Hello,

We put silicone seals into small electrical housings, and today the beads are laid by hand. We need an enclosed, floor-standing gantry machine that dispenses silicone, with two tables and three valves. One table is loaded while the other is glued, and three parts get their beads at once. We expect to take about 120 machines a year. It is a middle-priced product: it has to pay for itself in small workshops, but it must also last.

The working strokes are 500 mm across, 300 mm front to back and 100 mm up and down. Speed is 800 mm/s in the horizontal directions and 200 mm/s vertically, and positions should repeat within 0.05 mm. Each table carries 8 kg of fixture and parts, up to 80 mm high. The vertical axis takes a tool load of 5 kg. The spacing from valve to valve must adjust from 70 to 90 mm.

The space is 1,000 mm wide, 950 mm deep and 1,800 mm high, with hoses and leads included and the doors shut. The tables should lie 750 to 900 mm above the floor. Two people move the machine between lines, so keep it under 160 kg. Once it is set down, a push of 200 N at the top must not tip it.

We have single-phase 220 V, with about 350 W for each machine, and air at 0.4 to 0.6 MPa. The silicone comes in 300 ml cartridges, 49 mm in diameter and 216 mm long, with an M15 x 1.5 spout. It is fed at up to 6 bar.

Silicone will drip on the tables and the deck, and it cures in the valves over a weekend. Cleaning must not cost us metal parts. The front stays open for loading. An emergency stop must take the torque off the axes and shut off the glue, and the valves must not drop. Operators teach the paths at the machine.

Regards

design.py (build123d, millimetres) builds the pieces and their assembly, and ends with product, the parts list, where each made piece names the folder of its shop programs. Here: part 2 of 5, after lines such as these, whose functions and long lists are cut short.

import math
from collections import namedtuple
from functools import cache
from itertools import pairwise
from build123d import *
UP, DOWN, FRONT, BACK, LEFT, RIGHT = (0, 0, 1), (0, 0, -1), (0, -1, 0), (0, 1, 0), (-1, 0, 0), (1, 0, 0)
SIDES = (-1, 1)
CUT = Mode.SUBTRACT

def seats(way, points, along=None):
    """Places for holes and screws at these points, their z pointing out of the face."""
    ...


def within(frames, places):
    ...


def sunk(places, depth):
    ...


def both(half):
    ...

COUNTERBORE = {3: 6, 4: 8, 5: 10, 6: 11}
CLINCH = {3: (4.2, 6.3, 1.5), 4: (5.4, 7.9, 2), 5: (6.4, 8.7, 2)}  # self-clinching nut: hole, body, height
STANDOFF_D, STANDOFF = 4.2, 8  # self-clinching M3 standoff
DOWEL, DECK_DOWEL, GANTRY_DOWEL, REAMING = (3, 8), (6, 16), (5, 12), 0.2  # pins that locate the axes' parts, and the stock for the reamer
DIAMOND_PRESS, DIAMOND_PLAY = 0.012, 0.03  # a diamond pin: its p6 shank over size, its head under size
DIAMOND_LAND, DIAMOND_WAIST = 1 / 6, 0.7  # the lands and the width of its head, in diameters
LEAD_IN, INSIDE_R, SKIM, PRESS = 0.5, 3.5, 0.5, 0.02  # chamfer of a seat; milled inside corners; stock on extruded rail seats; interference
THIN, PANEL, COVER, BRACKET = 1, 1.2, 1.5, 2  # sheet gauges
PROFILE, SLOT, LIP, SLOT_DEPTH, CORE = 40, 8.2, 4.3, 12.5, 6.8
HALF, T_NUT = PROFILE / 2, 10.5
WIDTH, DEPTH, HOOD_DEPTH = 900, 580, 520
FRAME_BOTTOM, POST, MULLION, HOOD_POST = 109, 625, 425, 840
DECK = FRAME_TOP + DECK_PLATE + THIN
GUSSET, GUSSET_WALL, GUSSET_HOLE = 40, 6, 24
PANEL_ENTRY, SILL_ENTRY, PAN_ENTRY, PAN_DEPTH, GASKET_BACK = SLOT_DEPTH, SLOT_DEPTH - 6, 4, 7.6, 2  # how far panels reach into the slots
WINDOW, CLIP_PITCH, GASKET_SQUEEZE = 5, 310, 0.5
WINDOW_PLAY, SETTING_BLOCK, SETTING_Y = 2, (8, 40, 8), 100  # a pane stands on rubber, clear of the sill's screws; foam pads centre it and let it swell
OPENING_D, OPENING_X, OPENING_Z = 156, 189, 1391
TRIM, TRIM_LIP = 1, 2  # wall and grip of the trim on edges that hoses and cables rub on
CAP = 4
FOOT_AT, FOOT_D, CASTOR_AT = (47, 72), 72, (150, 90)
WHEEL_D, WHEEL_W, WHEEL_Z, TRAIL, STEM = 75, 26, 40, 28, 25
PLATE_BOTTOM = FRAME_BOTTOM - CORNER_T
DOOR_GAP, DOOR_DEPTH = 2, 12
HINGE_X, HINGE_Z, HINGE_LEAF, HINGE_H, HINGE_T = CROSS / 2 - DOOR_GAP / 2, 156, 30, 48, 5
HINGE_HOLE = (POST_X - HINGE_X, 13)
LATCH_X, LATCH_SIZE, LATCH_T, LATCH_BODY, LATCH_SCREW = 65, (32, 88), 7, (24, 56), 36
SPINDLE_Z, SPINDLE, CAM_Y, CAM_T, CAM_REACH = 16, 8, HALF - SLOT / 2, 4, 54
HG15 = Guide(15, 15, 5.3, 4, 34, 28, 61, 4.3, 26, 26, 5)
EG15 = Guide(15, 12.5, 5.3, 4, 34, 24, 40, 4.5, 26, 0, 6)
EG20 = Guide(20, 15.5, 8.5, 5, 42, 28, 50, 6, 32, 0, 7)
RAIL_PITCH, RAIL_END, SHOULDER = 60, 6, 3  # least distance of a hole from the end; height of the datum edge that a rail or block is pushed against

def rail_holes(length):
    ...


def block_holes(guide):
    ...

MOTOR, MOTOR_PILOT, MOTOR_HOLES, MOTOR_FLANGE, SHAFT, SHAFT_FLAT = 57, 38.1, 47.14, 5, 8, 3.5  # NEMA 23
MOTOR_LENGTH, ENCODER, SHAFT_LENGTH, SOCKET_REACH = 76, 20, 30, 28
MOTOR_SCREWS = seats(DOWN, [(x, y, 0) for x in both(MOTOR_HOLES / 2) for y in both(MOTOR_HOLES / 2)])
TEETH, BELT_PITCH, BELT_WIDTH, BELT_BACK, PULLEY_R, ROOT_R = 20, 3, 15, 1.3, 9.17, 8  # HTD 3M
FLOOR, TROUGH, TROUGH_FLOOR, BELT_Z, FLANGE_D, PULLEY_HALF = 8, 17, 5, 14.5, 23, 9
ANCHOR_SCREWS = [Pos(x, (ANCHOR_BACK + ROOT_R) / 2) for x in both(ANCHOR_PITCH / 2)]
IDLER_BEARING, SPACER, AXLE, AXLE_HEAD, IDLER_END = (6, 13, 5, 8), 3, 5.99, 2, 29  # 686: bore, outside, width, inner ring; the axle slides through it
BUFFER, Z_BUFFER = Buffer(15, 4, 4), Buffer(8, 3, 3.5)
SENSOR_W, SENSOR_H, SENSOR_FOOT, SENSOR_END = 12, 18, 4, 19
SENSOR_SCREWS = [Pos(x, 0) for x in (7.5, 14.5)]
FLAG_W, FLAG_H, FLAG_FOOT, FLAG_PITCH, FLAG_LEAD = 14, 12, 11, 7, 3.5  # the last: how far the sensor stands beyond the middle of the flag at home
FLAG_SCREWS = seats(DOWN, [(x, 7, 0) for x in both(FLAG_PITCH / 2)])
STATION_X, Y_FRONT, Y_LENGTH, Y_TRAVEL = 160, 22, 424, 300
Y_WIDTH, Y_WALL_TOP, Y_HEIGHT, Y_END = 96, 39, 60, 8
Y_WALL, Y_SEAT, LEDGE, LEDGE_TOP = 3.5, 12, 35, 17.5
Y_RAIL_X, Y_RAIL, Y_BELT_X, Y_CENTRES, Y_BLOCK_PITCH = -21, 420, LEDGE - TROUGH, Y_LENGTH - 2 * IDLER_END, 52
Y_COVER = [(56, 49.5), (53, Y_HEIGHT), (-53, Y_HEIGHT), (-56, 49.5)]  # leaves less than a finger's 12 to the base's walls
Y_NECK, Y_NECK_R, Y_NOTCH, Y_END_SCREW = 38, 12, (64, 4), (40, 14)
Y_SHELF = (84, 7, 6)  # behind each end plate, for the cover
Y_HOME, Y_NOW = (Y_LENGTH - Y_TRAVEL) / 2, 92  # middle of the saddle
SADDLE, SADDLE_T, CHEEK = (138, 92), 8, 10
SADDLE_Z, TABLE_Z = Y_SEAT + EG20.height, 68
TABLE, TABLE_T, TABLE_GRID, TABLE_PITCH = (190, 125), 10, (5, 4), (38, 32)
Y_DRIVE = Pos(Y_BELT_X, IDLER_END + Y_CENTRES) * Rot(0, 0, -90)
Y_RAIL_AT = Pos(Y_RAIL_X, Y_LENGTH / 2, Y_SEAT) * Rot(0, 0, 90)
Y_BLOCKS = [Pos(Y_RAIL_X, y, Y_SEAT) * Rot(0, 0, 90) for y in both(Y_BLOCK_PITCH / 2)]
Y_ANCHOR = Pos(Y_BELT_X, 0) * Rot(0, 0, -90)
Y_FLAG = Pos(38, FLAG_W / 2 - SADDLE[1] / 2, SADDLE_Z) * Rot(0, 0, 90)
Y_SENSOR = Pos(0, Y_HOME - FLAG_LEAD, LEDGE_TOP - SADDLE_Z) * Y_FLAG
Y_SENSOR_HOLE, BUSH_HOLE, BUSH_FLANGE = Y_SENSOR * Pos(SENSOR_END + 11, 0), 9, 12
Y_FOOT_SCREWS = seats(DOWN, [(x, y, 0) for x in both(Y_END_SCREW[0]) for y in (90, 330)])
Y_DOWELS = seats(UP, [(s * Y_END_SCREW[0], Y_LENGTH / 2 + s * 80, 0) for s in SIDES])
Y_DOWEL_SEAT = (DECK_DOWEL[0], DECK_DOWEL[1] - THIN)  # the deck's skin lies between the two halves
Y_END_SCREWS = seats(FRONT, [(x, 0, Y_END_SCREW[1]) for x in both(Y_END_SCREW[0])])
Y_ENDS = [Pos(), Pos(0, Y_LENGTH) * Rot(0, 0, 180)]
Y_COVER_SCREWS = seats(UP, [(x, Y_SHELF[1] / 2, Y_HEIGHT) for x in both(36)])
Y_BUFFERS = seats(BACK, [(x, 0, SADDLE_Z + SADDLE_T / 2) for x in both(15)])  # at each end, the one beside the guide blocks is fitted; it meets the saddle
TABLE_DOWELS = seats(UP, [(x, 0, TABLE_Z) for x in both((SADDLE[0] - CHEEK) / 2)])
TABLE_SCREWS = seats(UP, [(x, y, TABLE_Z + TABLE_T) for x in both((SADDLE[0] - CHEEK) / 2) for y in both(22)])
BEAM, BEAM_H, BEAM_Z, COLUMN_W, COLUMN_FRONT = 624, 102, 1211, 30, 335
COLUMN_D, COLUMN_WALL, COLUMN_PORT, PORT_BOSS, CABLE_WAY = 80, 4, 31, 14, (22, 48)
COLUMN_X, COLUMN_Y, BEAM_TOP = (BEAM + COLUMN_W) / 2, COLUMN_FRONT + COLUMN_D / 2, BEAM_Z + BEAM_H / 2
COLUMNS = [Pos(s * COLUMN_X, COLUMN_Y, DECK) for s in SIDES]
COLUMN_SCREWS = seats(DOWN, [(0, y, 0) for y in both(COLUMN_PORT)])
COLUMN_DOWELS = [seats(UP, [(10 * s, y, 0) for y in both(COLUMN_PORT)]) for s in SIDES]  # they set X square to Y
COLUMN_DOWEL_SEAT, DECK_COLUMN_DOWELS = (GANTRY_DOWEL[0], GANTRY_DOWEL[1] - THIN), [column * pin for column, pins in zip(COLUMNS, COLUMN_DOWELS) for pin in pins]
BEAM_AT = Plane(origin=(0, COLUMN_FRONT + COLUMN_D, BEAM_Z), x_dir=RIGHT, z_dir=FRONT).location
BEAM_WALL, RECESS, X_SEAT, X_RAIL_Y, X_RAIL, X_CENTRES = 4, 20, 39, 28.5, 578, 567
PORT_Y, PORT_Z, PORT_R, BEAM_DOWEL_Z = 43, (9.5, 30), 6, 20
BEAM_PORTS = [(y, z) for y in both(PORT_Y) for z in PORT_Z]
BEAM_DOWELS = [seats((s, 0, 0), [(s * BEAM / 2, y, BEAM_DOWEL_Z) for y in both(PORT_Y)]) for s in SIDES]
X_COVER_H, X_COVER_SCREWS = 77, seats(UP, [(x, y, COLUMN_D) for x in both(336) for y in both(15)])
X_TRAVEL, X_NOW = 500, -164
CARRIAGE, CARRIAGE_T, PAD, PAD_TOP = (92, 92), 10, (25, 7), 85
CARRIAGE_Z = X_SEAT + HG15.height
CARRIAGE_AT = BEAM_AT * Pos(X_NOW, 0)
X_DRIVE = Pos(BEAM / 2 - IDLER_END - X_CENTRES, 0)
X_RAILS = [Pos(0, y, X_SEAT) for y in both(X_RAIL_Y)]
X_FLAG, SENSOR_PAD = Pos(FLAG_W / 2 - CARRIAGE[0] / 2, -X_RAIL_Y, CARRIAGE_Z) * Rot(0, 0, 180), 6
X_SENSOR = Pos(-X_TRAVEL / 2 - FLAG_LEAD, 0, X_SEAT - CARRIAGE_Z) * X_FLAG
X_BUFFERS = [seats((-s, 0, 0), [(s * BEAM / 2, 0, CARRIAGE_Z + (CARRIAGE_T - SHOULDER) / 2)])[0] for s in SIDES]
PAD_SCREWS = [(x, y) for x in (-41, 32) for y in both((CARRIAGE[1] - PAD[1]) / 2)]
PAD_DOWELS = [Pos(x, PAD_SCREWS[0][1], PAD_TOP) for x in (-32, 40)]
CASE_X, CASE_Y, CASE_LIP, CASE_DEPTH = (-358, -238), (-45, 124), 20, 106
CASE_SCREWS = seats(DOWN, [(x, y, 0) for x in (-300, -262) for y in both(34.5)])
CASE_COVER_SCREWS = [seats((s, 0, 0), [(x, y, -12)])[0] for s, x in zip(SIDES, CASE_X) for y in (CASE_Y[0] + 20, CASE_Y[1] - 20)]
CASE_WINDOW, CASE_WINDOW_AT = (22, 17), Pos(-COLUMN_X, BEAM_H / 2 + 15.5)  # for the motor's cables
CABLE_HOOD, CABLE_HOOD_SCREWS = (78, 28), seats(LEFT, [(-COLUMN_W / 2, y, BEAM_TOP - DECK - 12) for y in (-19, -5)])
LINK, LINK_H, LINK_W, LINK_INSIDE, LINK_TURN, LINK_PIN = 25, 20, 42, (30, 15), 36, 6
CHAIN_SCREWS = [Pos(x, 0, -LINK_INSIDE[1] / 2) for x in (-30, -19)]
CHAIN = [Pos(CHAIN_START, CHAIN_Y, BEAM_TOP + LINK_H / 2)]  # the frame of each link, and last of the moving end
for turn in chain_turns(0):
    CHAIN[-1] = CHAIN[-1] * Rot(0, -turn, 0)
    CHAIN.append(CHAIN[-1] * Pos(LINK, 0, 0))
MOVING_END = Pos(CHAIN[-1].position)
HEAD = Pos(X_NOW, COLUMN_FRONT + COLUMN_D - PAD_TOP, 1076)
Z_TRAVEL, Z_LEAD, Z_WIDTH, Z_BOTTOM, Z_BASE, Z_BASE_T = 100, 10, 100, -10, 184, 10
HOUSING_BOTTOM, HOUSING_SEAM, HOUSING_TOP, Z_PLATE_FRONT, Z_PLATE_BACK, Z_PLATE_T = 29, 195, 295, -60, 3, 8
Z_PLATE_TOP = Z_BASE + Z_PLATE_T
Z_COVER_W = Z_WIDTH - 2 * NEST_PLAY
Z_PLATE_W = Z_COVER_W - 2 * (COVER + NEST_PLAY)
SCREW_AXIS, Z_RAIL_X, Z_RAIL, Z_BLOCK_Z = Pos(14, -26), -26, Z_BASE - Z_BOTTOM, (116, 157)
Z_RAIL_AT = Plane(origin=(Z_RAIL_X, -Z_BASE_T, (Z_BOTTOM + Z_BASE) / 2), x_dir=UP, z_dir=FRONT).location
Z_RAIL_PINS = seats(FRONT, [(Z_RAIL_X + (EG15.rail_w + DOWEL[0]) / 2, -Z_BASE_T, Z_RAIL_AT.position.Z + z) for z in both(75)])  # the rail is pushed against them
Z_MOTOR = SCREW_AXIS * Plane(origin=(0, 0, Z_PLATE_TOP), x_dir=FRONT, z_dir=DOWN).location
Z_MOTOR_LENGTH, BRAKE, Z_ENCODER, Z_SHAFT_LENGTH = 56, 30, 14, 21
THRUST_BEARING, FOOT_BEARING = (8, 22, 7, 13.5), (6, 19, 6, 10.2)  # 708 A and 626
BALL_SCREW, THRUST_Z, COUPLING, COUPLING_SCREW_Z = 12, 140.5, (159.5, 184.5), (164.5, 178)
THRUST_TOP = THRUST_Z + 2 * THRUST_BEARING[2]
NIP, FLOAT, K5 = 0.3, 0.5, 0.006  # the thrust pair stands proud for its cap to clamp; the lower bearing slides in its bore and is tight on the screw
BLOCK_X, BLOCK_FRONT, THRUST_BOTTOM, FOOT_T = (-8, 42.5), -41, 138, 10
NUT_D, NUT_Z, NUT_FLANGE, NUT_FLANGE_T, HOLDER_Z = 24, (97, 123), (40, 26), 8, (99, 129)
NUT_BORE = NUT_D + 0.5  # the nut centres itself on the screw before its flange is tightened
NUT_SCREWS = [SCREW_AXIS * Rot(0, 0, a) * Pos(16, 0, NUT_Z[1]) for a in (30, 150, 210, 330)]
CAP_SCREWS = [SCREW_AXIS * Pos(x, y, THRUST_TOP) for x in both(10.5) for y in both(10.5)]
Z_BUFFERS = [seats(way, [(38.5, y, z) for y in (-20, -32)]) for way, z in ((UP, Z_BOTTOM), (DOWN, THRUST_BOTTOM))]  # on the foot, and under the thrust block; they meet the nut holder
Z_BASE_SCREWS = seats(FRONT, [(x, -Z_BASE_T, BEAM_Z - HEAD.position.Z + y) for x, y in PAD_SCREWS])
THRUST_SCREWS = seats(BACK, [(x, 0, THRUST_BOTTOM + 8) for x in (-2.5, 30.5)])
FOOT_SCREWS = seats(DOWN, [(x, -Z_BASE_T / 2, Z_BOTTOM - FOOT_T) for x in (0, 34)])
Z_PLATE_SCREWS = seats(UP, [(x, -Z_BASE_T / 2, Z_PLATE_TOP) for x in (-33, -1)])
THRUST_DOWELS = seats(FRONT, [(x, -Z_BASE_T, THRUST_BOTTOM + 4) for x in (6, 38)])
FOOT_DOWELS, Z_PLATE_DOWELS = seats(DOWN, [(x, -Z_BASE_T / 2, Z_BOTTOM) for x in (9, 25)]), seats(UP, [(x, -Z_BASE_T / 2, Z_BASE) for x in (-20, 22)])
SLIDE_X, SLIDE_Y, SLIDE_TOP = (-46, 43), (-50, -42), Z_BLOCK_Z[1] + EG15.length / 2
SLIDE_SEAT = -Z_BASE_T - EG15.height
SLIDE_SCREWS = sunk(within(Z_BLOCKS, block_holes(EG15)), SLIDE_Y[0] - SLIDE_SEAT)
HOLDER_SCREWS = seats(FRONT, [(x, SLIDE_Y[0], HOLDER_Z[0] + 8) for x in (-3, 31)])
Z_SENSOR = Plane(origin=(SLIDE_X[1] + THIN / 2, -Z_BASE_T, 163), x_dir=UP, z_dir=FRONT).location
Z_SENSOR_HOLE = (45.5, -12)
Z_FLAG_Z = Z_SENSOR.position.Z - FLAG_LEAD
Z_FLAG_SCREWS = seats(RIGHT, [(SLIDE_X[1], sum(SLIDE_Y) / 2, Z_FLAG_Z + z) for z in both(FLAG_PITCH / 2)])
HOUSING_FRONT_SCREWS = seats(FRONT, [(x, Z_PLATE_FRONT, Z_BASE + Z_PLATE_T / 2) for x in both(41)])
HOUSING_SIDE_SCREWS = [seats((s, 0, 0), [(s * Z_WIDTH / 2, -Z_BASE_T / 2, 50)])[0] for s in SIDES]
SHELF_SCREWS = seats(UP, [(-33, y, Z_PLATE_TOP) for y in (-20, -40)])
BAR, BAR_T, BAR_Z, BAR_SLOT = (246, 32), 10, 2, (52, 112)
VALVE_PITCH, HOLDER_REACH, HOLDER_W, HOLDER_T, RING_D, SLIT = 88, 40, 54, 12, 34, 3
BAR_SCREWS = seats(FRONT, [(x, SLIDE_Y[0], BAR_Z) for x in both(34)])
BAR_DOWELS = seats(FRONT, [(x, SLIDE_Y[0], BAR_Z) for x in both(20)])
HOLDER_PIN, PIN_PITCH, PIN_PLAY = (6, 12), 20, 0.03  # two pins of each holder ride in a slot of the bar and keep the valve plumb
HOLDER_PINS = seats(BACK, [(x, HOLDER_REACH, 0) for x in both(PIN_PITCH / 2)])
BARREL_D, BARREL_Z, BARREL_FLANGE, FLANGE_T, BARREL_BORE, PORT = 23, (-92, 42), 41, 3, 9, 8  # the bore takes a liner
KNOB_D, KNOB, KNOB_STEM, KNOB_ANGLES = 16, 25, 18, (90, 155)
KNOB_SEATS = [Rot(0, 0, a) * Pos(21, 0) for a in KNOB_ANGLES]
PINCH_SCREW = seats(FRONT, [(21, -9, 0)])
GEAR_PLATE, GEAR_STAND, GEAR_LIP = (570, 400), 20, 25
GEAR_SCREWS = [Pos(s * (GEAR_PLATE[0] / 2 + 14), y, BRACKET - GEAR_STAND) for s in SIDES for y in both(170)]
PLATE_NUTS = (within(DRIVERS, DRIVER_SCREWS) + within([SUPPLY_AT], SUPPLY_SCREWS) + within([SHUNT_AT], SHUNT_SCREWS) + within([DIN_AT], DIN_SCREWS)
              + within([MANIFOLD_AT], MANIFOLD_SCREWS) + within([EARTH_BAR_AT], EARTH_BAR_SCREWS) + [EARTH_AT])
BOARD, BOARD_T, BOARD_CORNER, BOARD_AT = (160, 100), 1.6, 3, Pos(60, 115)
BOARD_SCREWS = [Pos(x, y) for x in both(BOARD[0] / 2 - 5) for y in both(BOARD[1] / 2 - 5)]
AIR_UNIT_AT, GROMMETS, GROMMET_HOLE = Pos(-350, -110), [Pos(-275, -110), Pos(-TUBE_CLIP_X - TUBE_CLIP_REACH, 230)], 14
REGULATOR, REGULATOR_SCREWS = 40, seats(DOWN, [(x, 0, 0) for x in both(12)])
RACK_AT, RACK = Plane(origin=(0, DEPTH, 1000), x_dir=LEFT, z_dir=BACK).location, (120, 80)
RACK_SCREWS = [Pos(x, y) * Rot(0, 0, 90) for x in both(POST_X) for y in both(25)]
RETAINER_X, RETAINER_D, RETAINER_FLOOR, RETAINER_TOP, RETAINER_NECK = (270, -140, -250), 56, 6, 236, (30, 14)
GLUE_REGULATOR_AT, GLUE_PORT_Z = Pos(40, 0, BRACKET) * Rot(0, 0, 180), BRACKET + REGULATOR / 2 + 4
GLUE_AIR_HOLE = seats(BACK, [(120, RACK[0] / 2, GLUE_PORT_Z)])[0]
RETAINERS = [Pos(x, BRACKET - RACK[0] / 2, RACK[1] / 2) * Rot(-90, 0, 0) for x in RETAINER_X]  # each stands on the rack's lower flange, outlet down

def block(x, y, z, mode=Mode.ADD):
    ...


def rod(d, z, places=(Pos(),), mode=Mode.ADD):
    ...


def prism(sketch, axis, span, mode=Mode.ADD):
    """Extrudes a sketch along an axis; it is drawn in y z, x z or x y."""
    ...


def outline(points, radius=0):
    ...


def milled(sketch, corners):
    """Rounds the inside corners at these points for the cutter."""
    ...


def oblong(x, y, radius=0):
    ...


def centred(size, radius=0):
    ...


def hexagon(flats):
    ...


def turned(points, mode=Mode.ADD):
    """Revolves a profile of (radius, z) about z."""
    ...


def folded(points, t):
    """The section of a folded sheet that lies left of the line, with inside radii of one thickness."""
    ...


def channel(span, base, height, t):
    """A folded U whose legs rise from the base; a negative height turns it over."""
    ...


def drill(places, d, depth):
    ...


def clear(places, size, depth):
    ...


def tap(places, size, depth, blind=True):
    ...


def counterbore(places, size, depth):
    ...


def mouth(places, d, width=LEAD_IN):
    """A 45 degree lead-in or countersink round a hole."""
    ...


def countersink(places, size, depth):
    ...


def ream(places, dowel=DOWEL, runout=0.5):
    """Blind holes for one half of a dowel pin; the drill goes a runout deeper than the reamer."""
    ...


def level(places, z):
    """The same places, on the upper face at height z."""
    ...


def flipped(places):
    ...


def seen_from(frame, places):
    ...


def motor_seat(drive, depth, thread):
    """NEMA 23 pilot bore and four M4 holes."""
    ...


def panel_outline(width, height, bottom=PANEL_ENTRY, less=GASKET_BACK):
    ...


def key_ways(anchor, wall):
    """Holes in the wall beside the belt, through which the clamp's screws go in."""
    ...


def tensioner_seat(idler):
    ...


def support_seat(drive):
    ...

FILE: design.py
# ================================================================ Y modules
def y_section(skim=0):
    """The extruded base; skim is the stock that is milled off its rail seat and the datum edge beside it."""
    half, inside, trough = Y_WIDTH / 2, Y_WIDTH / 2 - Y_WALL, Y_BELT_X - TROUGH
    seat, datum = Y_RAIL_X - EG20.rail_w / 2, Y_RAIL_X + EG20.rail_w / 2 - skim
    return outline([(-half, 0), (half, 0), (half, Y_WALL_TOP), (inside, Y_WALL_TOP), (inside, LEDGE_TOP), (LEDGE, LEDGE_TOP), (LEDGE, TROUGH_FLOOR), (trough, TROUGH_FLOOR),
                    (trough, Y_SEAT + SHOULDER), (datum, Y_SEAT + SHOULDER), (datum, Y_SEAT + skim), (seat, Y_SEAT + skim), (seat, FLOOR),
                    (-LEDGE, FLOOR), (-LEDGE, LEDGE_TOP), (-inside, LEDGE_TOP), (-inside, Y_WALL_TOP), (-half, Y_WALL_TOP)])


def make_y_base():
    with BuildPart() as part:
        prism(y_section(), "Y", (0, Y_LENGTH))
        tap(within([Y_RAIL_AT], rail_holes(Y_RAIL)), 5, Y_SEAT, blind=False)
        motor_seat(Y_DRIVE, LEDGE_TOP, 8)
        support_seat(Y_DRIVE)
        tensioner_seat(Y_DRIVE * Pos(Y_CENTRES, 0))
        key_ways(Pos(0, Y_NOW) * Y_ANCHOR, Y_WIDTH / 2 - Y_BELT_X)
        tap(within([Y_SENSOR], SENSOR_SCREWS), 3, 7)
        with BuildSketch(Plane(Y_SENSOR_HOLE * Pos(-3, 0))):
            SlotOverall(12, 5)
        extrude(amount=-LEDGE_TOP, mode=CUT)
        tap(Y_FOOT_SCREWS, 6, 11)
        ream(flipped(Y_DOWELS), Y_DOWEL_SEAT)
        tap(within(Y_ENDS, Y_END_SCREWS), 4, 10)
    return part.part


def y_end_outline():
    """Its ears swell out to the cover's section."""
    corners = [((Y_NOTCH[0] / 2, Y_NOTCH[1]), INSIDE_R), ((Y_NOTCH[0] / 2, 0), 0), ((Y_WIDTH / 2, 0), 2), ((Y_WIDTH / 2, Y_NECK), Y_NECK_R), (Y_COVER[0], 4), (Y_COVER[1], 2 * BRACKET)]
    with BuildSketch() as sketch:
        Polygon(*[corner for corner, _ in corners], *[(-x, z) for (x, z), _ in corners[::-1]], align=None)
        for (x, z), radius in corners:
            if radius:
                fillet([sketch.vertices().sort_by_distance((s * x, z))[0] for s in SIDES], radius)
    return sketch.sketch


def make_y_end_plate():
    width, reach, t = Y_SHELF
    with BuildPart() as part:
        prism(y_end_outline(), "Y", (-Y_END, 0))
        block(both(width / 2), (0, reach), (Y_HEIGHT - BRACKET - t, Y_HEIGHT - BRACKET))
        clear(sunk(Y_END_SCREWS, -Y_END), 4, Y_END)
        drill(sunk(Y_END_SCREWS, -Y_END), COUNTERBORE[4], 4)
        tap(sunk(Y_COVER_SCREWS, BRACKET), 3, t, blind=False)
        tap(Y_BUFFERS, BUFFER.thread, BUFFER.stud + 0.5)
    return part.part


def make_y_cover():
    with BuildPart() as part:
        prism(folded(Y_COVER, BRACKET), "Y", (0.3, Y_LENGTH - 0.3))
        clear(within(Y_ENDS, Y_COVER_SCREWS), 3, BRACKET)
    return part.part


def make_saddle():
    top = SADDLE_Z + SADDLE_T
    with BuildPart() as part:
        block(both(SADDLE[0] / 2), both(SADDLE[1] / 2), (SADDLE_Z, TABLE_Z))
        block(both(SADDLE[0] / 2 - CHEEK), both(SADDLE[1]), (top, TABLE_Z), CUT)
        clear(level(within(Y_BLOCKS, block_holes(EG20)), top), 5, SADDLE_T)
        clear(level(within([Y_ANCHOR], ANCHOR_SCREWS), top), 4, SADDLE_T)
        tap(level(within([Y_FLAG], FLAG_SCREWS), top), 3, SADDLE_T, blind=False)
        tap(level(TABLE_SCREWS, TABLE_Z), 5, 12)
        ream(TABLE_DOWELS)
    return part.part


def make_table():
    with BuildPart() as part:
        prism(centred(TABLE, 2), "Z", (TABLE_Z, TABLE_Z + TABLE_T))
        tap(level(GridLocations(*TABLE_PITCH, *TABLE_GRID).local_locations, TABLE_Z + TABLE_T), 5, TABLE_T, blind=False)
        countersink(TABLE_SCREWS, 5, TABLE_T)
        ream(flipped(TABLE_DOWELS))
    return part.part


# ================================================================ gantry
def column_section(side):
    """One extrusion, turned with its webs to the outside."""
    with BuildSketch() as section:
        RectangleRounded(COLUMN_W, COLUMN_D, 1)
        RectangleRounded(COLUMN_W - 2 * COLUMN_WALL, COLUMN_D - 2 * COLUMN_WALL, 1, mode=CUT)
        with Locations((side * COLUMN_W / 4, 0)), GridLocations(0, 2 * COLUMN_PORT, 1, 2):  # webs for the dowels
            Rectangle(COLUMN_W / 2, PORT_BOSS)
        with GridLocations(0, 2 * COLUMN_PORT, 1, 2):  # screw ports
            Circle(PORT_BOSS / 2)
            Circle(CORE / 2, mode=CUT)
    return section.sketch


def beam_screws(side, x):
    return seats((side, 0, 0), [(side * x, y, z) for y, z in BEAM_PORTS])


def column(side):
    k = side > 0
    beam = COLUMNS[k].inverse() * BEAM_AT
    prism(column_section(side), "Z", (0, BEAM_TOP - DECK))
    tap(COLUMN_SCREWS, 8, 22, blind=False)
    ream(flipped(COLUMN_DOWELS[k]), COLUMN_DOWEL_SEAT, runout=0.1)
    outside, pins = within([beam], beam_screws(side, BEAM / 2 + COLUMN_W)), within([beam], flipped(BEAM_DOWELS[k]))
    clear(outside, 6, COLUMN_W)
    drill(outside, 10.5, COLUMN_W / 2 + PORT_BOSS / 2 + 1)  # the heads pass through and clamp the inner wall
    drill(pins, GANTRY_DOWEL[0], COLUMN_WALL)
    mouth(pins, GANTRY_DOWEL[0], 0.3)
    tap(within([beam], [p for p in X_COVER_SCREWS if p.position.X * side > 0]), 3, 6)
    tap([beam * X_BUFFERS[k]], BUFFER.thread, COLUMN_WALL, blind=False)
    return beam


def make_left_column():
    with BuildPart() as part:
        beam = column(-1)
        tap(CABLE_HOOD_SCREWS, 3, COLUMN_WALL, blind=False)
        drill(within([beam], seats(RIGHT, [(-BEAM / 2, -X_RAIL_Y, X_SEAT + SENSOR_PAD + SENSOR_FOOT / 2)])), 9, COLUMN_WALL)  # for the home sensor's lead
    return part.part


def make_right_column():
    with BuildPart() as part:
        column(1)
    return part.part


def beam_section(skim=0):
    """The extruded beam; skim is the stock that is milled off its rail seats and the datum edges beside them."""
    inside, datum = BEAM_H / 2 - BEAM_WALL, X_RAIL_Y + HG15.rail_w / 2 - skim
    right = [(BEAM_H / 2, 0), (BEAM_H / 2, COLUMN_D), (inside, COLUMN_D), (inside, X_SEAT + SHOULDER), (datum, X_SEAT + SHOULDER), (datum, X_SEAT + skim),
             (RECESS, X_SEAT + skim), (RECESS, FLOOR), (TROUGH, FLOOR), (TROUGH, TROUGH_FLOOR)]
    with BuildSketch() as section:
        Polygon(*right, *[(-y, z) for y, z in right[::-1]], align=None)
        void = (RECESS + 3.5, PORT_Y - PORT_R)
        with Locations((0, (X_SEAT - 8 + FLOOR) / 2)), GridLocations(sum(void), 0, 2, 1):
            RectangleRounded(void[1] - void[0], X_SEAT - 8 - FLOOR, 1, mode=CUT)
        with Locations(*BEAM_PORTS):  # screw ports
            Circle(2.5, mode=CUT)
    return section.sketch


def make_beam():
    with BuildPart() as part:
        prism(beam_section(), "X", both(BEAM / 2))
        tap(beam_screws(-1, BEAM / 2) + beam_screws(1, BEAM / 2), 6, 18, blind=False)
        ream(BEAM_DOWELS[0] + BEAM_DOWELS[1], (GANTRY_DOWEL[0], 2 * (GANTRY_DOWEL[1] - COLUMN_WALL)), runout=0.1)
        tap(within(X_RAILS, rail_holes(X_RAIL)), 4, 8, blind=False)
        tap(within([X_SENSOR], SENSOR_SCREWS), 3, 8, blind=False)
        motor_seat(X_DRIVE, FLOOR + 2, FLOOR)
        support_seat(X_DRIVE)
        tensioner_seat(X_DRIVE * Pos(X_CENTRES, 0))
        key_ways(Pos(X_NOW, 0), BEAM_H / 2)
        tap(CASE_SCREWS, 4, FLOOR, blind=False)
        tap(seen_from(BEAM_AT, sunk(within(CHAIN[:1], CHAIN_SCREWS), (LINK_H - LINK_INSIDE[1]) / 2)), 3, BEAM_WALL, blind=False)
    return part.part


def make_x_cover():
    with BuildPart() as part:
        prism(centred((BEAM + 2 * COLUMN_W, X_COVER_H), 1), "Z", (COLUMN_D, COLUMN_D + BRACKET))
        clear(sunk(X_COVER_SCREWS, -BRACKET), 3, BRACKET)
    return part.part


def make_x_carriage():
    top, datum = CARRIAGE_Z + CARRIAGE_T, X_RAIL_Y - HG15.block_w / 2
    with BuildPart() as part:
        prism(centred(CARRIAGE), "Z", (CARRIAGE_Z, top))
        with BuildSketch(Plane.XY.offset(top)), GridLocations(CARRIAGE[0] - PAD[0], CARRIAGE[1] - PAD[1], 2, 2):
            Rectangle(*PAD)
        extrude(amount=PAD_TOP - top)
        block(both(CARRIAGE[0] / 2), (0.5 - datum, datum), (CARRIAGE_Z - SHOULDER, CARRIAGE_Z))  # the upper block is pushed against this band
        counterbore(level(within(X_RAILS, block_holes(HG15)) + ANCHOR_SCREWS, top), 4, CARRIAGE_T + SHOULDER)
        tap(level(within([X_FLAG], FLAG_SCREWS), top), 3, CARRIAGE_T, blind=False)
        tap([Pos(x, y, PAD_TOP) for x, y in PAD_SCREWS], 4, 12)
        ream(PAD_DOWELS)
    return part.part


def make_sensor_pad():
    with BuildPart() as part:
        prism(oblong((-3, SENSOR_END), both(SENSOR_W / 2)), "Z", (0, SENSOR_PAD))
        clear(level(SENSOR_SCREWS, SENSOR_PAD), 3, SENSOR_PAD)
    return part.part


def make_x_motor_case():
    with BuildPart() as part:
        prism(channel(CASE_X, 0, -CASE_LIP, COVER), "Y", CASE_Y)
        prism(X_DRIVE * centred((MOTOR + 3, MOTOR + 3), 2), "Z", (-COVER, 0), CUT)
        prism(CASE_WINDOW_AT * centred(CASE_WINDOW, 4), "Z", (-COVER, 0), CUT)
        clear(sunk(CASE_SCREWS, -COVER), 4, COVER)
        drill(CASE_COVER_SCREWS, CLINCH[3][0], COVER)
    return part.part


def make_x_motor_cover():
    left, right, top = CASE_X[0] - COVER, CASE_X[1] + COVER, CASE_Y[1] + COVER + 0.5
    with BuildPart() as part:  # open below, for cooling
        prism(channel((left, right), -CASE_DEPTH, CASE_DEPTH - 3, COVER), "Y", (CASE_Y[0], top - 3.5))
        prism(folded([(CASE_Y[0], -CASE_DEPTH), (top, -CASE_DEPTH), (top, 0)], COVER), "X", (left + 3.5, right - 3.5))
        clear(sunk(CASE_COVER_SCREWS, -COVER), 3, COVER)
    return part.part


def make_cable_hood():
    left, front, bottom = -COLUMN_W / 2 - COVER, 2 - COLUMN_D / 2, BEAM_TOP - DECK
    right, top = left + CABLE_HOOD[0], bottom + CABLE_HOOD[1]
    with BuildPart() as part:
        prism(folded([(right, top), (left, top), (left, bottom - 20)], COVER), "Y", (front + 3.5, COLUMN_D / 2))
        prism(folded([(COLUMN_D / 2, top), (front, top), (front, bottom)], COVER), "X", (left + 3.5, right))
        block((left, left + COVER), (1, COLUMN_D), (0, bottom), CUT)
        clear(sunk(CABLE_HOOD_SCREWS, -COVER), 3, COVER)
    return part.part


# ================================================================ Z axis
def make_z_base():
    with BuildPart() as part:
        block(both(Z_WIDTH / 2), (-Z_BASE_T, 0), (Z_BOTTOM, Z_BASE))
        counterbore(Z_BASE_SCREWS + THRUST_SCREWS, 4, Z_BASE_T)
        tap(within([Z_RAIL_AT], rail_holes(Z_RAIL)), 4, Z_BASE_T, blind=False)
        tap(within([Z_SENSOR], SENSOR_SCREWS), 3, Z_BASE_T, blind=False)
        tap(sunk(Z_PLATE_SCREWS, Z_PLATE_T) + sunk(FOOT_SCREWS, FOOT_T), 4, 12)
        tap(HOUSING_SIDE_SCREWS, 3, 6)
        ream(THRUST_DOWELS + Z_RAIL_PINS + flipped(seen_from(HEAD, within([CARRIAGE_AT], PAD_DOWELS))))
        ream(FOOT_DOWELS + Z_PLATE_DOWELS, runout=0.1)
    return part.part


def make_z_motor_plate():
    with BuildPart() as part:
        prism(oblong(both(Z_PLATE_W / 2), (Z_PLATE_FRONT, Z_PLATE_BACK), 2), "Z", (Z_BASE, Z_PLATE_TOP))
        motor_seat(Z_MOTOR, Z_PLATE_T, Z_PLATE_T)
        counterbore(Z_PLATE_SCREWS, 4, Z_PLATE_T)
        tap(SHELF_SCREWS, 4, Z_PLATE_T, blind=False)
        prism(Pos(Z_WIDTH / 2, Z_SENSOR_HOLE[1]) * centred((14, 10), INSIDE_R), "Z", (Z_BASE, Z_PLATE_TOP), CUT)  # for the home sensor's lead
        tap(HOUSING_FRONT_SCREWS, 3, 6)
        ream(flipped(Z_PLATE_DOWELS))
    return part.part


def make_thrust_block():
    top = THRUST_TOP - NIP
    seat = level([SCREW_AXIS], top)
    with BuildPart() as part:
        block(BLOCK_X, (BLOCK_FRONT, -Z_BASE_T), (THRUST_BOTTOM, top))
        drill(seat, THRUST_BEARING[1], top - THRUST_Z)
        mouth(seat, THRUST_BEARING[1])
        drill(seat, THRUST_BEARING[1] - 4, top - THRUST_BOTTOM)
        tap(level(CAP_SCREWS, top), 3, 7)
        tap(sunk(THRUST_SCREWS, Z_BASE_T), 4, 12)
        tap(Z_BUFFERS[1], Z_BUFFER.thread, Z_BUFFER.stud + 1)
        ream(flipped(THRUST_DOWELS), runout=0.1)
    return part.part


def make_thrust_cap():
    with BuildPart() as part:
        prism(SCREW_AXIS * centred((29, 29), 3), "Z", (THRUST_TOP, THRUST_TOP + BRACKET))
        drill(level([SCREW_AXIS], THRUST_TOP + BRACKET), THRUST_BEARING[1] - 4, BRACKET)
        clear(sunk(CAP_SCREWS, -BRACKET), 3, BRACKET)
    return part.part


def make_z_foot():
    seat = level([SCREW_AXIS], Z_BOTTOM)
    with BuildPart() as part:
        block((BLOCK_X[0], Z_WIDTH / 2 - 5), (BLOCK_FRONT, 0), (Z_BOTTOM - FOOT_T, Z_BOTTOM))
        drill(seat, FOOT_BEARING[1], FOOT_BEARING[2] + FLOAT)
        mouth(seat, FOOT_BEARING[1])
        drill(seat, FOOT_BEARING[1] - 3, FOOT_T)
        counterbore(FOOT_SCREWS, 4, FOOT_T)
        tap(Z_BUFFERS[0], Z_BUFFER.thread, Z_BUFFER.stud + 1)
        ream(flipped(FOOT_DOWELS))
    return part.part


def make_nut_holder():
    seat = [SCREW_AXIS * Pos(0, 0, NUT_Z[1])]
    with BuildPart() as part:
        block(BLOCK_X, (SLIDE_Y[1], -Z_BASE_T - 2), HOLDER_Z)
        block((BLOCK_X[0], SCREW_AXIS.position.X + NUT_FLANGE[0] / 2 + 0.5), (SLIDE_Y[1], 0), (NUT_Z[1], HOLDER_Z[1]), CUT)
        drill(seat, NUT_BORE, NUT_Z[1] - HOLDER_Z[0])
        mouth(seat, NUT_BORE)
        tap(NUT_SCREWS, 3, 9)
        tap(sunk(HOLDER_SCREWS, SLIDE_Y[1] - SLIDE_Y[0]), 4, 10)
    return part.part

def make_z_slide():
    t = SLIDE_Y[1] - SLIDE_Y[0]
    with BuildPart() as part:
        block(SLIDE_X, SLIDE_Y, (BAR_Z - BAR[1] / 2, SLIDE_TOP))
        block((SLIDE_X[0], Z_RAIL_X + EG15.block_w / 2), (SLIDE_Y[1], SLIDE_SEAT), (Z_BLOCK_Z[0] - EG15.length / 2, SLIDE_TOP))
        counterbore(SLIDE_SCREWS, 4, SLIDE_SEAT - SLIDE_Y[0])
        counterbore(HOLDER_SCREWS, 4, t)
        tap(BAR_SCREWS, 5, t, blind=False)
        ream(BAR_DOWELS)
        drill(seats(FRONT, [(0, SLIDE_Y[0], BAR_Z)]), 11, t)  # room for the middle holder's screw
        tap(Z_FLAG_SCREWS, 3, 7)
    return part.part


def make_z_flag():
    with BuildPart() as part:
        prism(oblong((SLIDE_Y[0], -20), [Z_FLAG_Z + z for z in both(FLAG_W / 2)], 1), "X", (SLIDE_X[1], SLIDE_X[1] + THIN))
        clear(sunk(Z_FLAG_SCREWS, -THIN), 3, THIN)
    return part.part


def make_z_housing():
    front = Z_PLATE_FRONT - 2 * COVER
    with BuildPart() as part:
        prism(channel(both(Z_WIDTH / 2 + COVER), front, -front, COVER), "Z", (HOUSING_BOTTOM, HOUSING_SEAM))
        clear(sunk(HOUSING_FRONT_SCREWS, -2 * COVER) + sunk(HOUSING_SIDE_SCREWS, -COVER), 3, COVER)
    return part.part


def make_z_motor_cover():
    front = Z_PLATE_FRONT - COVER
    with BuildPart() as part:
        prism(channel(both(Z_COVER_W / 2), front, Z_PLATE_BACK - front, COVER), "Z", (Z_BASE, HOUSING_TOP - 3.5))
        prism(folded([(Z_PLATE_BACK, HOUSING_TOP), (front, HOUSING_TOP), (front, Z_BASE)], COVER), "X", both(Z_COVER_W / 2 - 3.5))
        clear(sunk(HOUSING_FRONT_SCREWS, -COVER), 3, COVER)
    return part.part


def make_chain_shelf():
    end = HEAD.inverse() * MOVING_END
    top, back, half = end.position.Z - LINK_H / 2, Z_PLATE_BACK + BRACKET, Z_PLATE_W / 2
    with BuildPart() as part:  # also the back of the motor cover
        prism(folded([(-48, Z_PLATE_TOP), (back, Z_PLATE_TOP), (back, top - BRACKET), (end.position.Y + LINK_W / 2, top - BRACKET)], BRACKET), "X", both(half))
        block((-18, half), (-48, back), (Z_PLATE_TOP, Z_PLATE_TOP + 3 * BRACKET), CUT)
        block((end.position.X - LINK_H / 2, half), (Z_PLATE_BACK, 100), (top - 3 * BRACKET, top), CUT)
        clear(sunk(SHELF_SCREWS, -BRACKET), 4, BRACKET)
        clear(level(within([end], CHAIN_SCREWS), top), 3, BRACKET)
    return part.part


# ================================================================ valve bar
def make_valve_bar():
    front = SLIDE_Y[0] - BAR_T
    with BuildPart() as part:
        prism(Pos(0, BAR_Z) * centred(BAR, 3), "Y", (front, SLIDE_Y[0]))
        with BuildSketch(Plane.XZ.offset(-front)), Locations((0, BAR_Z)):
            SlotCenterToCenter(PIN_PITCH, HOLDER_PIN[0] + PIN_PLAY)  # behind the middle holder
            with GridLocations(sum(BAR_SLOT), 0, 2, 1):
                SlotCenterToCenter(BAR_SLOT[1] - BAR_SLOT[0], HOLDER_PIN[0] + PIN_PLAY)
        extrude(amount=-BAR_T, mode=CUT)
        ream(flipped(BAR_DOWELS))
        counterbore(sunk(BAR_SCREWS, -BAR_T), 5, BAR_T)
    return part.part


def holder_plan():
    lug = PINCH_SCREW[0].position
    with BuildSketch() as plan:
        Circle(RING_D / 2)
        add(oblong(both(HOLDER_W / 2), (SLIT / 2, HOLDER_REACH)))
        add(oblong((0, HOLDER_W / 2), (lug.Y, SLIT / 2)))
    return milled(plan.sketch, [(-RING_D / 2, SLIT / 2), (RING_D / 2 - 3, lug.Y)])


def make_valve_holder():
    lug, top = PINCH_SCREW[0].position, HOLDER_T / 2
    with BuildPart() as part:
        prism(holder_plan(), "Z", both(top))
        block((0, HOLDER_W), both(SLIT / 2), both(top), CUT)
        drill([Pos(0, 0, top)], BARREL_D, HOLDER_T)
        tap(level(KNOB_SEATS, top), 5, HOLDER_T, blind=False)
        clear(PINCH_SCREW, 4, -lug.Y)
        tap(sunk(PINCH_SCREW, SLIT / 2 - lug.Y), 4, 11)
        tap(seats(BACK, [(0, HOLDER_REACH, 0)]), 5, 12)
        ream(HOLDER_PINS, HOLDER_PIN, runout=0.1)
    return part.part


def barrel_profile():
    (low, high), r, flange = BARREL_Z, BARREL_D / 2 - 0.01, BARREL_FLANGE / 2
    return [(r - 1, low), (r, low + 1), (r, high - FLANGE_T), (flange, high - FLANGE_T), (flange, high - LEAD_IN), (flange - LEAD_IN, high)]


def make_barrel():
    with BuildPart() as part:
        turned([(BARREL_BORE / 2, BARREL_Z[0]), *barrel_profile(), (BARREL_BORE / 2, BARREL_Z[1])])
        tap(seats(UP, [(0, 0, BARREL_Z[1])]) + seats(DOWN, [(0, 0, BARREL_Z[0])]), 10, PORT + 2, blind=False)
    return part.part


def make_height_screw():
    r = KNOB_D / 2
    with BuildPart() as part:  # knurled; its top lifts the barrel's flange
        turned([(0, 0), (r - 1, 0), (r, -1), (r, 1 - KNOB), (r - 1, -KNOB), (1.9, -KNOB), (1.9, -KNOB - 2), (2.5, -KNOB - 2),
                (2.5, 0.6 - KNOB - KNOB_STEM), (1.9, -KNOB - KNOB_STEM), (0, -KNOB - KNOB_STEM)])
    return part.part


# ================================================================ carriers of the control gear and the glue
def make_gear_plate():
    half, foot = GEAR_PLATE[0] / 2, BRACKET - GEAR_STAND
    with BuildPart() as part:
        prism(folded([(half + GEAR_LIP, foot), (half, foot), (half, 0), (-half, 0), (-half, foot), (-half - GEAR_LIP, foot)], BRACKET), "Y", both(GEAR_PLATE[1] / 2))
        clear(GEAR_SCREWS, 5, BRACKET)
        drill(PLATE_NUTS, CLINCH[4][0], BRACKET)
        drill(within([BOARD_AT], BOARD_SCREWS), STANDOFF_D, BRACKET)
    return part.part


def make_glue_rack():
    with BuildPart() as part:
        prism(channel(both(RACK[0] / 2), 0, RACK[1], BRACKET), "X", both(WIDTH / 2))
        drill(RETAINERS, RETAINER_NECK[0] + 1, BRACKET)
        drill(sunk(RETAINERS, BRACKET - RACK[0]), RETAINER_D + 1, BRACKET)
        drill(seats(BACK, [(GLUE_REGULATOR_AT.position.X, RACK[0] / 2, GLUE_PORT_Z)]), 34, BRACKET)
        drill([GLUE_AIR_HOLE], GROMMET_HOLE, BRACKET)
        clear(level(RACK_SCREWS, BRACKET), 5, BRACKET)
        clear(level(within([GLUE_REGULATOR_AT], REGULATOR_SCREWS), BRACKET), 4, BRACKET)
    return part.part


def make_controller_board():
    with BuildPart() as part:
        prism(centred(BOARD, BOARD_CORNER), "Z", (0, BOARD_T))
        drill(level(BOARD_SCREWS, BOARD_T), 3.2, BOARD_T)
    return part.part


# ================================================================ standard parts
HEADS = {"ISO4762": {3: (5.5, 3, 2.5), 4: (7, 4, 3), 5: (8.5, 5, 4), 6: (10, 6, 5), 8: (13, 8, 6)},
         "ISO7380": {3: (5.7, 1.65, 2), 4: (7.6, 2.2, 2.5), 5: (9.5, 2.75, 3), 6: (10.5, 3.3, 4), 8: (14, 4.4, 5)},
         "ISO10642": {3: (6.72, 0, 2), 5: (11.2, 0, 3), 8: (17.92, 0, 5)},
         "ISO4017": {4: (7, 2.8, 7)}, "ISO4026": {4: (4, 0, 2)}}  # across, high, key


@cache
def make_screw(designation):
    standard, size = designation.split(" M")
    d, length = map(int, size.split("x"))
    across, high, key = HEADS[standard][d]
    r, tip = across / 2, 0.1 * d
    head = {"ISO4762": [(r, 0), (r, 0.9 * high), (0.9 * r, high)], "ISO7380": [(r, 0), (r, 0.15 * high), (0.9 * r, 0.4 * high), (0.68 * r, 0.78 * high), (0.42 * r + 0.1, high)],
            "ISO10642": [(r, 0)], "ISO4017": [(d / 2, high)], "ISO4026": []}[standard]
    neck = d / 2 - r if standard == "ISO10642" else 0
    with BuildPart() as part:
        turned([(0, -length), (d / 2 - tip, -length), (d / 2, tip - length), (d / 2, neck), *head, (0, high)])
        if standard == "ISO4017":
            prism(hexagon(key), "Z", (0, high))
        else:
            prism(hexagon(key), "Z", (high - 0.35 * d, high), CUT)
    return part.part


def make_nut(d, flats, height):
    with BuildPart() as part:
        prism(hexagon(flats), "Z", (0, height))
        rod(d, (0, height), mode=CUT)
    return part.part


def make_sleeve(bore, outside, length):
    with BuildPart() as part:
        rod(outside, (0, length))
        rod(bore, (0, length), mode=CUT)
    return part.part


def make_inner_ring(bearing):
    return make_sleeve(bearing[0], bearing[3], bearing[2])


def make_outer_ring(bearing):
    return make_sleeve(bearing[3] + 0.1, bearing[1], bearing[2])


def make_clinch_nut(size):
    hole, body, height = CLINCH[size]
    with BuildPart() as part:
        turned([(size / 2, -0.9), (hole / 2, -0.9), (hole / 2, 0), (body / 2, 0), (body / 2, height), (size / 2, height)])
    return part.part


def make_dowel(d, length):
    with BuildPart() as part:
        rod(d, (0, length))
        chamfer(part.edges().filter_by(GeomType.CIRCLE), d / 10)
    return part.part


def make_diamond_pin(d, length):
    """A round shank, and a head that bears on two lands at +-y. It gives about 0.09 either way along x, toward the round pin of its pair."""
    shank, r, land, waist, tip = (d + DIAMOND_PRESS) / 2, (d - DIAMOND_PLAY) / 2, DIAMOND_LAND * d / 2, DIAMOND_WAIST * d / 2, d / 10
    rise = math.sqrt(r ** 2 - land ** 2)
    with BuildPart() as part:
        turned([(0, 0), (shank - tip, 0), (shank, tip), (shank, length / 2), (r, length / 2), (r, length - tip), (r - tip, length), (0, length)])
        for s in SIDES:
            relief = [(land, d), (land, rise), (waist, 0), (land, -rise), (land, -d), (d, -d), (d, d)]
            prism(outline([(s * x, s * y) for x, y in relief]), "Z", (length / 2, length), CUT)
    return part.part


def make_t_nut(size, sprung):
    """Slides in from the end of a slot; the profile's face is at z = 0. A sprung ball on the slot's floor keeps it where it is put."""
    right = [(3.9, -1), (3.9, -LIP), (6.8, -LIP), (6.8, -8), (4.8, -T_NUT)]
    with BuildPart() as part:
        prism(outline(right + [(-y, z) for y, z in right[::-1]]), "X", both(8))
        drill([Pos()], size, T_NUT)
        if sprung:
            with Locations((5.3, 0, -T_NUT)):
                Sphere(SLOT_DEPTH - T_NUT)
    return part.part


# ================================================================ bought frame fittings
def make_gusset():
    with BuildPart() as part:
        prism(outline([(0, 0), (GUSSET, 0), (GUSSET, GUSSET_WALL), (GUSSET_WALL, GUSSET), (0, GUSSET)]), "Z", both(14))
        block((GUSSET_WALL, GUSSET), (GUSSET_WALL, GUSSET), both(11), CUT)
        clear(GUSSET_SCREWS, 8, GUSSET_WALL)
    return part.part


GUSSET_SCREWS = seats(BACK, [(GUSSET_HOLE, GUSSET_WALL, 0)], RIGHT) + seats(RIGHT, [(GUSSET_WALL, GUSSET_HOLE, 0)], BACK)


def make_gasket(width, height, bottom=PANEL_ENTRY, screws=()):
    with BuildPart() as part:
        prism(panel_outline(width, height, less=0), "Z", both(SLOT / 2))
        prism(centred((width, height)), "Z", both(SLOT), CUT)
        prism(panel_outline(width, height, bottom, GASKET_BACK + GASKET_SQUEEZE), "Z", both(PANEL / 2 - GASKET_SQUEEZE), CUT)
        for x in screws:  # snipped out over the heads in the slot
            prism(oblong((x - COUNTERBORE[6] / 2, x + COUNTERBORE[6] / 2), (-height, -height / 2 - bottom)), "Z", both(SLOT), CUT)
    return part.part


def make_trim(hole, t):
    """A U strip round the edge of a hole in a sheet; the sheet's upper face is at z = 0."""
    with BuildPart() as part:
        prism(hole(TRIM_LIP), "Z", (-t - TRIM, TRIM))
        prism(hole(TRIM_LIP), "Z", (-t, 0), CUT)
        prism(hole(0), "Z", (-t, 0))
        prism(hole(-TRIM), "Z", (-t - TRIM, TRIM), CUT)
    return part.part


def opening(more):
    with BuildSketch() as sketch:
        Circle(OPENING_D / 2 + TRIM + more)
    return sketch.sketch


def case_window(more):
    return centred([size + 2 * more for size in CASE_WINDOW], 4 + more)


def make_window_clip():
    gap = SLOT - WINDOW
    with BuildPart() as part:
        prism(outline([(gap, 6), (-2, 6), (-5, 2), (-5, 0), (0, 0), (0, -LIP), (-0.4, -LIP), (0.4, -8), (1.2, -8), (1.2, -1), (2.2, -1), (2.2, -6), (gap, -6)]), "X", both(11))
    return part.part


def make_setting_block():
    with BuildPart() as part:
        prism(centred(SETTING_BLOCK), "Z", (0, SETTING_BLOCK[2]))
    return part.part


def make_edge_pad():
    with BuildPart() as part:
        prism(centred((WINDOW, SETTING_BLOCK[1])), "Z", (0, WINDOW_PLAY))
    return part.part


def make_post_cap():
    with BuildPart() as part:
        prism(centred((PROFILE, PROFILE), 2), "Z", (0, CAP))
        fillet(part.edges().group_by(Axis.Z)[-1], 1)
        rod(CORE + 0.09, (-10, 0))
    return part.part


def make_column_cap():
    with BuildPart() as part:
        prism(centred((COLUMN_W, COLUMN_D), 1), "Z", (0, 1.5))
        rod(CORE + 0.09, (-4, 0), level(COLUMN_SCREWS, 0))
    return part.part


def make_foot():
    r = FOOT_D / 2
    with BuildPart() as part:
        turned([(0, 0), (r - 1, 0), (r, 2), (r, 7), (r - 5, 12), (15, 25), (11, 30), (6, 30), (6, FRAME_BOTTOM + 10), (0, FRAME_BOTTOM + 10)])
        prism(hexagon(14), "Z", (30, 38))
    return part.part


def make_castor_fork():
    cheek = [(-22, PLATE_BOTTOM - 12), (TRAIL - 10, WHEEL_Z - 8), (TRAIL + 10, WHEEL_Z - 8), (TRAIL + 14, WHEEL_Z + 12), (26, PLATE_BOTTOM - 12)]
    with BuildPart() as part:
        prism(outline(cheek, 3), "Y", both(WHEEL_W / 2 + 4))
        block(both(60), both(WHEEL_W / 2 + 1), (0, PLATE_BOTTOM - 16), CUT)
        rod(50, (PLATE_BOTTOM - 13, PLATE_BOTTOM))
        rod(12, (PLATE_BOTTOM, PLATE_BOTTOM + STEM))
        rod(8, both(WHEEL_W / 2 + 7), seats(BACK, [(TRAIL, 0, WHEEL_Z)]))
    return part.part


def make_castor_wheel():
    with BuildPart() as part:
        rod(WHEEL_D, both(WHEEL_W / 2), seats(BACK, [(TRAIL, 0, WHEEL_Z)]))
        fillet(part.edges().filter_by(GeomType.CIRCLE), 6)
        rod(8.1, both(WHEEL_W), seats(BACK, [(TRAIL, 0, WHEEL_Z)]), CUT)
    return part.part


def hinge_screws(side):
    return [Pos(side * HINGE_HOLE[0], y, HINGE_T) * Rot(0, 0, 90) for y in both(HINGE_HOLE[1])]


def make_hinge_leaf(side):
    """The frame leaf (+1) with its pin, or the door leaf (-1); the pin lies along y."""
    pin, middle = seats(BACK, [(0, 0, HINGE_T)]), HINGE_H / 6
    with BuildPart() as part:
        prism(oblong(sorted((side * (HINGE_T + 0.3), side * HINGE_LEAF)), both(HINGE_H / 2), 2.5), "Z", (0, HINGE_T))
        for span in [(-HINGE_H / 2, -middle), (middle, HINGE_H / 2)] if side > 0 else [both(middle - 0.1)]:
            rod(2 * HINGE_T, span, pin)
            block((side * 2, side * 10), span, (0, HINGE_T))
        rod(5 if side > 0 else 5.1, both(middle), pin, Mode.ADD if side > 0 else CUT)
        countersink(hinge_screws(side), 5, HINGE_T)
    return part.part


def make_latch_body():
    end = LATCH_SIZE[1] / 2
    with BuildPart() as part:
        with BuildSketch(mode=Mode.PRIVATE) as side:  # both ends curve down to the door
            Polygon((-end, 0), (end, 0), (end, 2), (end - 6, LATCH_T), (6 - end, LATCH_T), (-end, 2), align=None)
            fillet(side.vertices().group_by(Axis.Y)[-1], 14)
        prism(centred(LATCH_SIZE, 3), "Z", (0, LATCH_T))
        prism(side.sketch, "X", both(LATCH_SIZE[0]), Mode.INTERSECT)
        prism(centred(LATCH_BODY, 2), "Z", (0.5 - CAM_Y, 0))
        prism(oblong(both(9), (-28, -6), 2), "Z", (1, LATCH_T), CUT)  # finger well
        rod(12.1, (-CAM_Y, LATCH_T), [Pos(0, SPINDLE_Z)], CUT)
        drill(seats(DOWN, [(0, y, 0) for y in both(LATCH_SCREW)]), 4, 5)
    return part.part


def make_latch_lever():
    with BuildPart() as part:
        prism(oblong(both(10), (-36, 12), 3), "Z", (LATCH_T + 0.1, LATCH_T + 4))
        rod(12, (-CAM_Y, LATCH_T + 1))
        prism(centred((SPINDLE, SPINDLE)), "Z", (-CAM_Y - CAM_T + 0.2, 0))
        drill(seats(DOWN, [(0, 0, -CAM_Y - CAM_T)]), 6, 10)
        block(both(1), (-19, -13), (LATCH_T + 0.6, LATCH_T + 4), CUT)  # keyway
    return part.part


def make_keys():
    face = LATCH_T + 4
    with BuildPart() as part:  # one in the lock, its twin on the ring
        block(both(1), (-19, -13), (LATCH_T + 0.6, face + 5))
        prism(Pos(0, -16) * Rot(0, 0, 35) * centred((22, 24), 4), "Z", (face + 4, face + 11))
        with Locations((0, -35, face + 7.5)):
            Torus(9, 0.8)
        prism(outline([(-9, -41), (9, -41), (11, -60), (3, -66), (3, -78), (-3, -78), (-3, -66), (-11, -60)], 1.5), "Z", (face + 5, face + 10))
    return part.part


def make_door_stop():
    with BuildPart() as part:
        prism(centred((24, 2 * (HALF - DOOR_DEPTH)), 2), "Z", (0, 10))
        clear([Pos(0, 0, 10)], 5, 10)
    return part.part


# ================================================================ bought guides and drives
def rail_section(guide, play=0):
    w, h = guide.rail_w / 2 + play, guide.rail_h + play
    right = [(w, 0), (w, 0.35 * h), (w - 2, 0.5 * h), (w - 2, 0.6 * h), (w, 0.75 * h), (w, h - 1), (w - 1, h)]
    return outline(right + [(-y, z) for y, z in right[::-1]])


def make_rail(guide, length):
    holes = level(rail_holes(length), guide.rail_h)
    with BuildPart() as part:
        prism(rail_section(guide), "X", both(length / 2))
        clear(holes, guide.screw, guide.rail_h)
        drill(holes, COUNTERBORE[guide.screw] - 0.5, guide.sink)
    return part.part


def make_guide_block(guide):
    with BuildPart() as part:
        block(both(guide.length / 2 - 9), both(guide.block_w / 2), (guide.gap, guide.height))
        prism(oblong(both(guide.block_w / 2 - 0.5), (guide.gap + 0.3, guide.height - 1.5), 2), "X", both(guide.length / 2))  # return caps and wipers
        prism(rail_section(guide, 0.06), "X", both(guide.length), CUT)
        drill(block_holes(guide), guide.screw, guide.thread)
    return part.part


def make_motor(length):
    with BuildPart() as part:
        prism(centred((MOTOR, MOTOR), 4), "Z", (-length, 0))
        with BuildSketch(Plane.XY.offset(-length)), GridLocations(MOTOR, MOTOR, 2, 2):
            RectangleRounded(20, 20, 5)
        extrude(amount=length - MOTOR_FLANGE, mode=CUT)
        rod(MOTOR_PILOT - 0.05, (0, 1.6))
        clear(sunk(MOTOR_SCREWS, -MOTOR_FLANGE), 4, MOTOR_FLANGE)
        rod(SHAFT + 0.06, (-length, 2), mode=CUT)
    return part.part


def make_motor_shaft(inside, length):
    with BuildPart() as part:
        rod(SHAFT, (-inside, length))
        chamfer(part.edges().filter_by(GeomType.CIRCLE), LEAD_IN)
        block((SHAFT_FLAT, SHAFT), both(SHAFT), (3, BELT_Z + PULLEY_HALF), CUT)  # round again beyond the pulley, for the bearing
    return part.part


def make_encoder(start, length):
    with BuildPart() as part:
        prism(outline([(22, -14), (22, 14), (14, 22), (-14, 22), (-22, 14), (-22, -14), (-14, -22), (14, -22)], 2), "Z", (-start - length, -start))
        for x in both(9):  # keyed sockets for the motor and the encoder
            block((x - 6, x + 6), (14, SOCKET_REACH), (-start - length / 2 - 4.5, -start - length / 2 + 4.5))
            block((x - 1, x + 1), (14, SOCKET_REACH), (-start - length / 2, -start - length / 2 + 5.5))
        rod(SHAFT + 0.5, (-start - length + 3, -start), mode=CUT)
    return part.part


def make_brake():
    with BuildPart() as part:
        rod(MOTOR - 2, (-Z_MOTOR_LENGTH - BRAKE, -Z_MOTOR_LENGTH))
        block(both(4), (20, SOCKET_REACH + 1), (-Z_MOTOR_LENGTH - BRAKE + 3, -Z_MOTOR_LENGTH - BRAKE + 11))
        rod(SHAFT + 0.5, (-Z_MOTOR_LENGTH - BRAKE, -Z_MOTOR_LENGTH), mode=CUT)
    return part.part


def toothed_wheel():
    with BuildSketch() as teeth:
        Circle(PULLEY_R)
        with PolarLocations(ROOT_R + 1, TEETH):
            Circle(1, mode=CUT)
    prism(teeth.sketch, "Z", [BELT_Z + z for z in both(PULLEY_HALF)])
    for s in SIDES:
        rod(FLANGE_D, (BELT_Z + s * PULLEY_HALF, BELT_Z + s * (PULLEY_HALF - 1)))


PULLEY_HOLES = seats(RIGHT, [(ROOT_R, 0, BELT_Z)]) + seats(BACK, [(0, ROOT_R, BELT_Z)])
PULLEY_SCREWS = sunk(PULLEY_HOLES[:1], SHAFT / 2 - SHAFT_FLAT) + PULLEY_HOLES[1:]  # one on the shaft's flat, one square to it


def make_pulley():
    with BuildPart() as part:
        toothed_wheel()
        rod(SHAFT, (0, 2 * BELT_Z), mode=CUT)
        drill(sunk(PULLEY_HOLES, -2), 4, 8)
    return part.part


def make_idler():
    with BuildPart() as part:
        toothed_wheel()
        rod(IDLER_BEARING[1] - 1.5, (0, 2 * BELT_Z), mode=CUT)
        for s in SIDES:
            rod(IDLER_BEARING[1] - PRESS / 2, (BELT_Z + s * PULLEY_HALF, BELT_Z + s * SPACER / 2), mode=CUT)
    return part.part


def make_belt(centres):
    with BuildPart() as part:
        with BuildSketch(Plane.XY.offset(BELT_Z - BELT_WIDTH / 2)), Locations((centres / 2, 0)):
            SlotCenterToCenter(centres, 2 * (PULLEY_R + BELT_BACK))
            SlotCenterToCenter(centres, 2 * PULLEY_R, mode=CUT)
            with GridLocations(BELT_PITCH, 2 * (ROOT_R + 1), centres // BELT_PITCH + 1, 2):
                RegularPolygon(0.95, 6)
        extrude(amount=BELT_WIDTH)
    return part.part


def make_buffer(buffer):
    size, thread, stud = buffer
    with BuildPart() as part:
        turned([(0, -stud), (thread / 2, -stud), (thread / 2, 0), (size / 2, 0), (size / 2, size - 1), (size / 2 - 0.5, size), (0, size)])
    return part.part


def make_sensor():
    with BuildPart() as part:
        block(both(3), both(SENSOR_W / 2), (0, SENSOR_H))
        block(both(3), both(2.5), (7, SENSOR_H), CUT)
        block((3, SENSOR_END), both(SENSOR_W / 2 - 1), (0, SENSOR_FOOT))
        clear(level(SENSOR_SCREWS, SENSOR_FOOT), 3, SENSOR_FOOT)
    return part.part


def make_ball_screw():
    r, journal, end = BALL_SCREW / 2, (FOOT_BEARING[0] + K5) / 2, COUPLING[0] + 11
    with BuildPart() as part:
        turned([(0, Z_BOTTOM - 8), (2.5, Z_BOTTOM - 8), (journal, Z_BOTTOM - 7.5), (journal, Z_BOTTOM), (4.5, Z_BOTTOM), (4.5, Z_BOTTOM + 1), (r, Z_BOTTOM + 1), (r, THRUST_Z), (4, THRUST_Z),
                (4, COUPLING[0] - 0.5), (3, COUPLING[0] - 0.5), (3, end - 0.5), (2.5, end), (0, end)])
        block(both(4), (-4, -2.5), (COUPLING[0] + 1, end), CUT)
    return part.part


def make_ball_nut():
    holes = sunk(seen_from(SCREW_AXIS, NUT_SCREWS), -NUT_FLANGE_T)
    with BuildPart() as part:
        rod(NUT_FLANGE[0], (NUT_Z[1], NUT_Z[1] + NUT_FLANGE_T))
        block(both(30), both(NUT_FLANGE[1] / 2), (0, Z_BASE), Mode.INTERSECT)
        rod(NUT_D - 0.02, NUT_Z)
        rod(BALL_SCREW + 0.1, (0, Z_BASE), mode=CUT)
        counterbore(holes, 3, NUT_FLANGE_T)
    return part.part


COUPLING_SCREWS = seats(FRONT, [(0, -2.5 - 6, COUPLING_SCREW_Z[0]), (0, -SHAFT_FLAT - 6, COUPLING_SCREW_Z[1])])
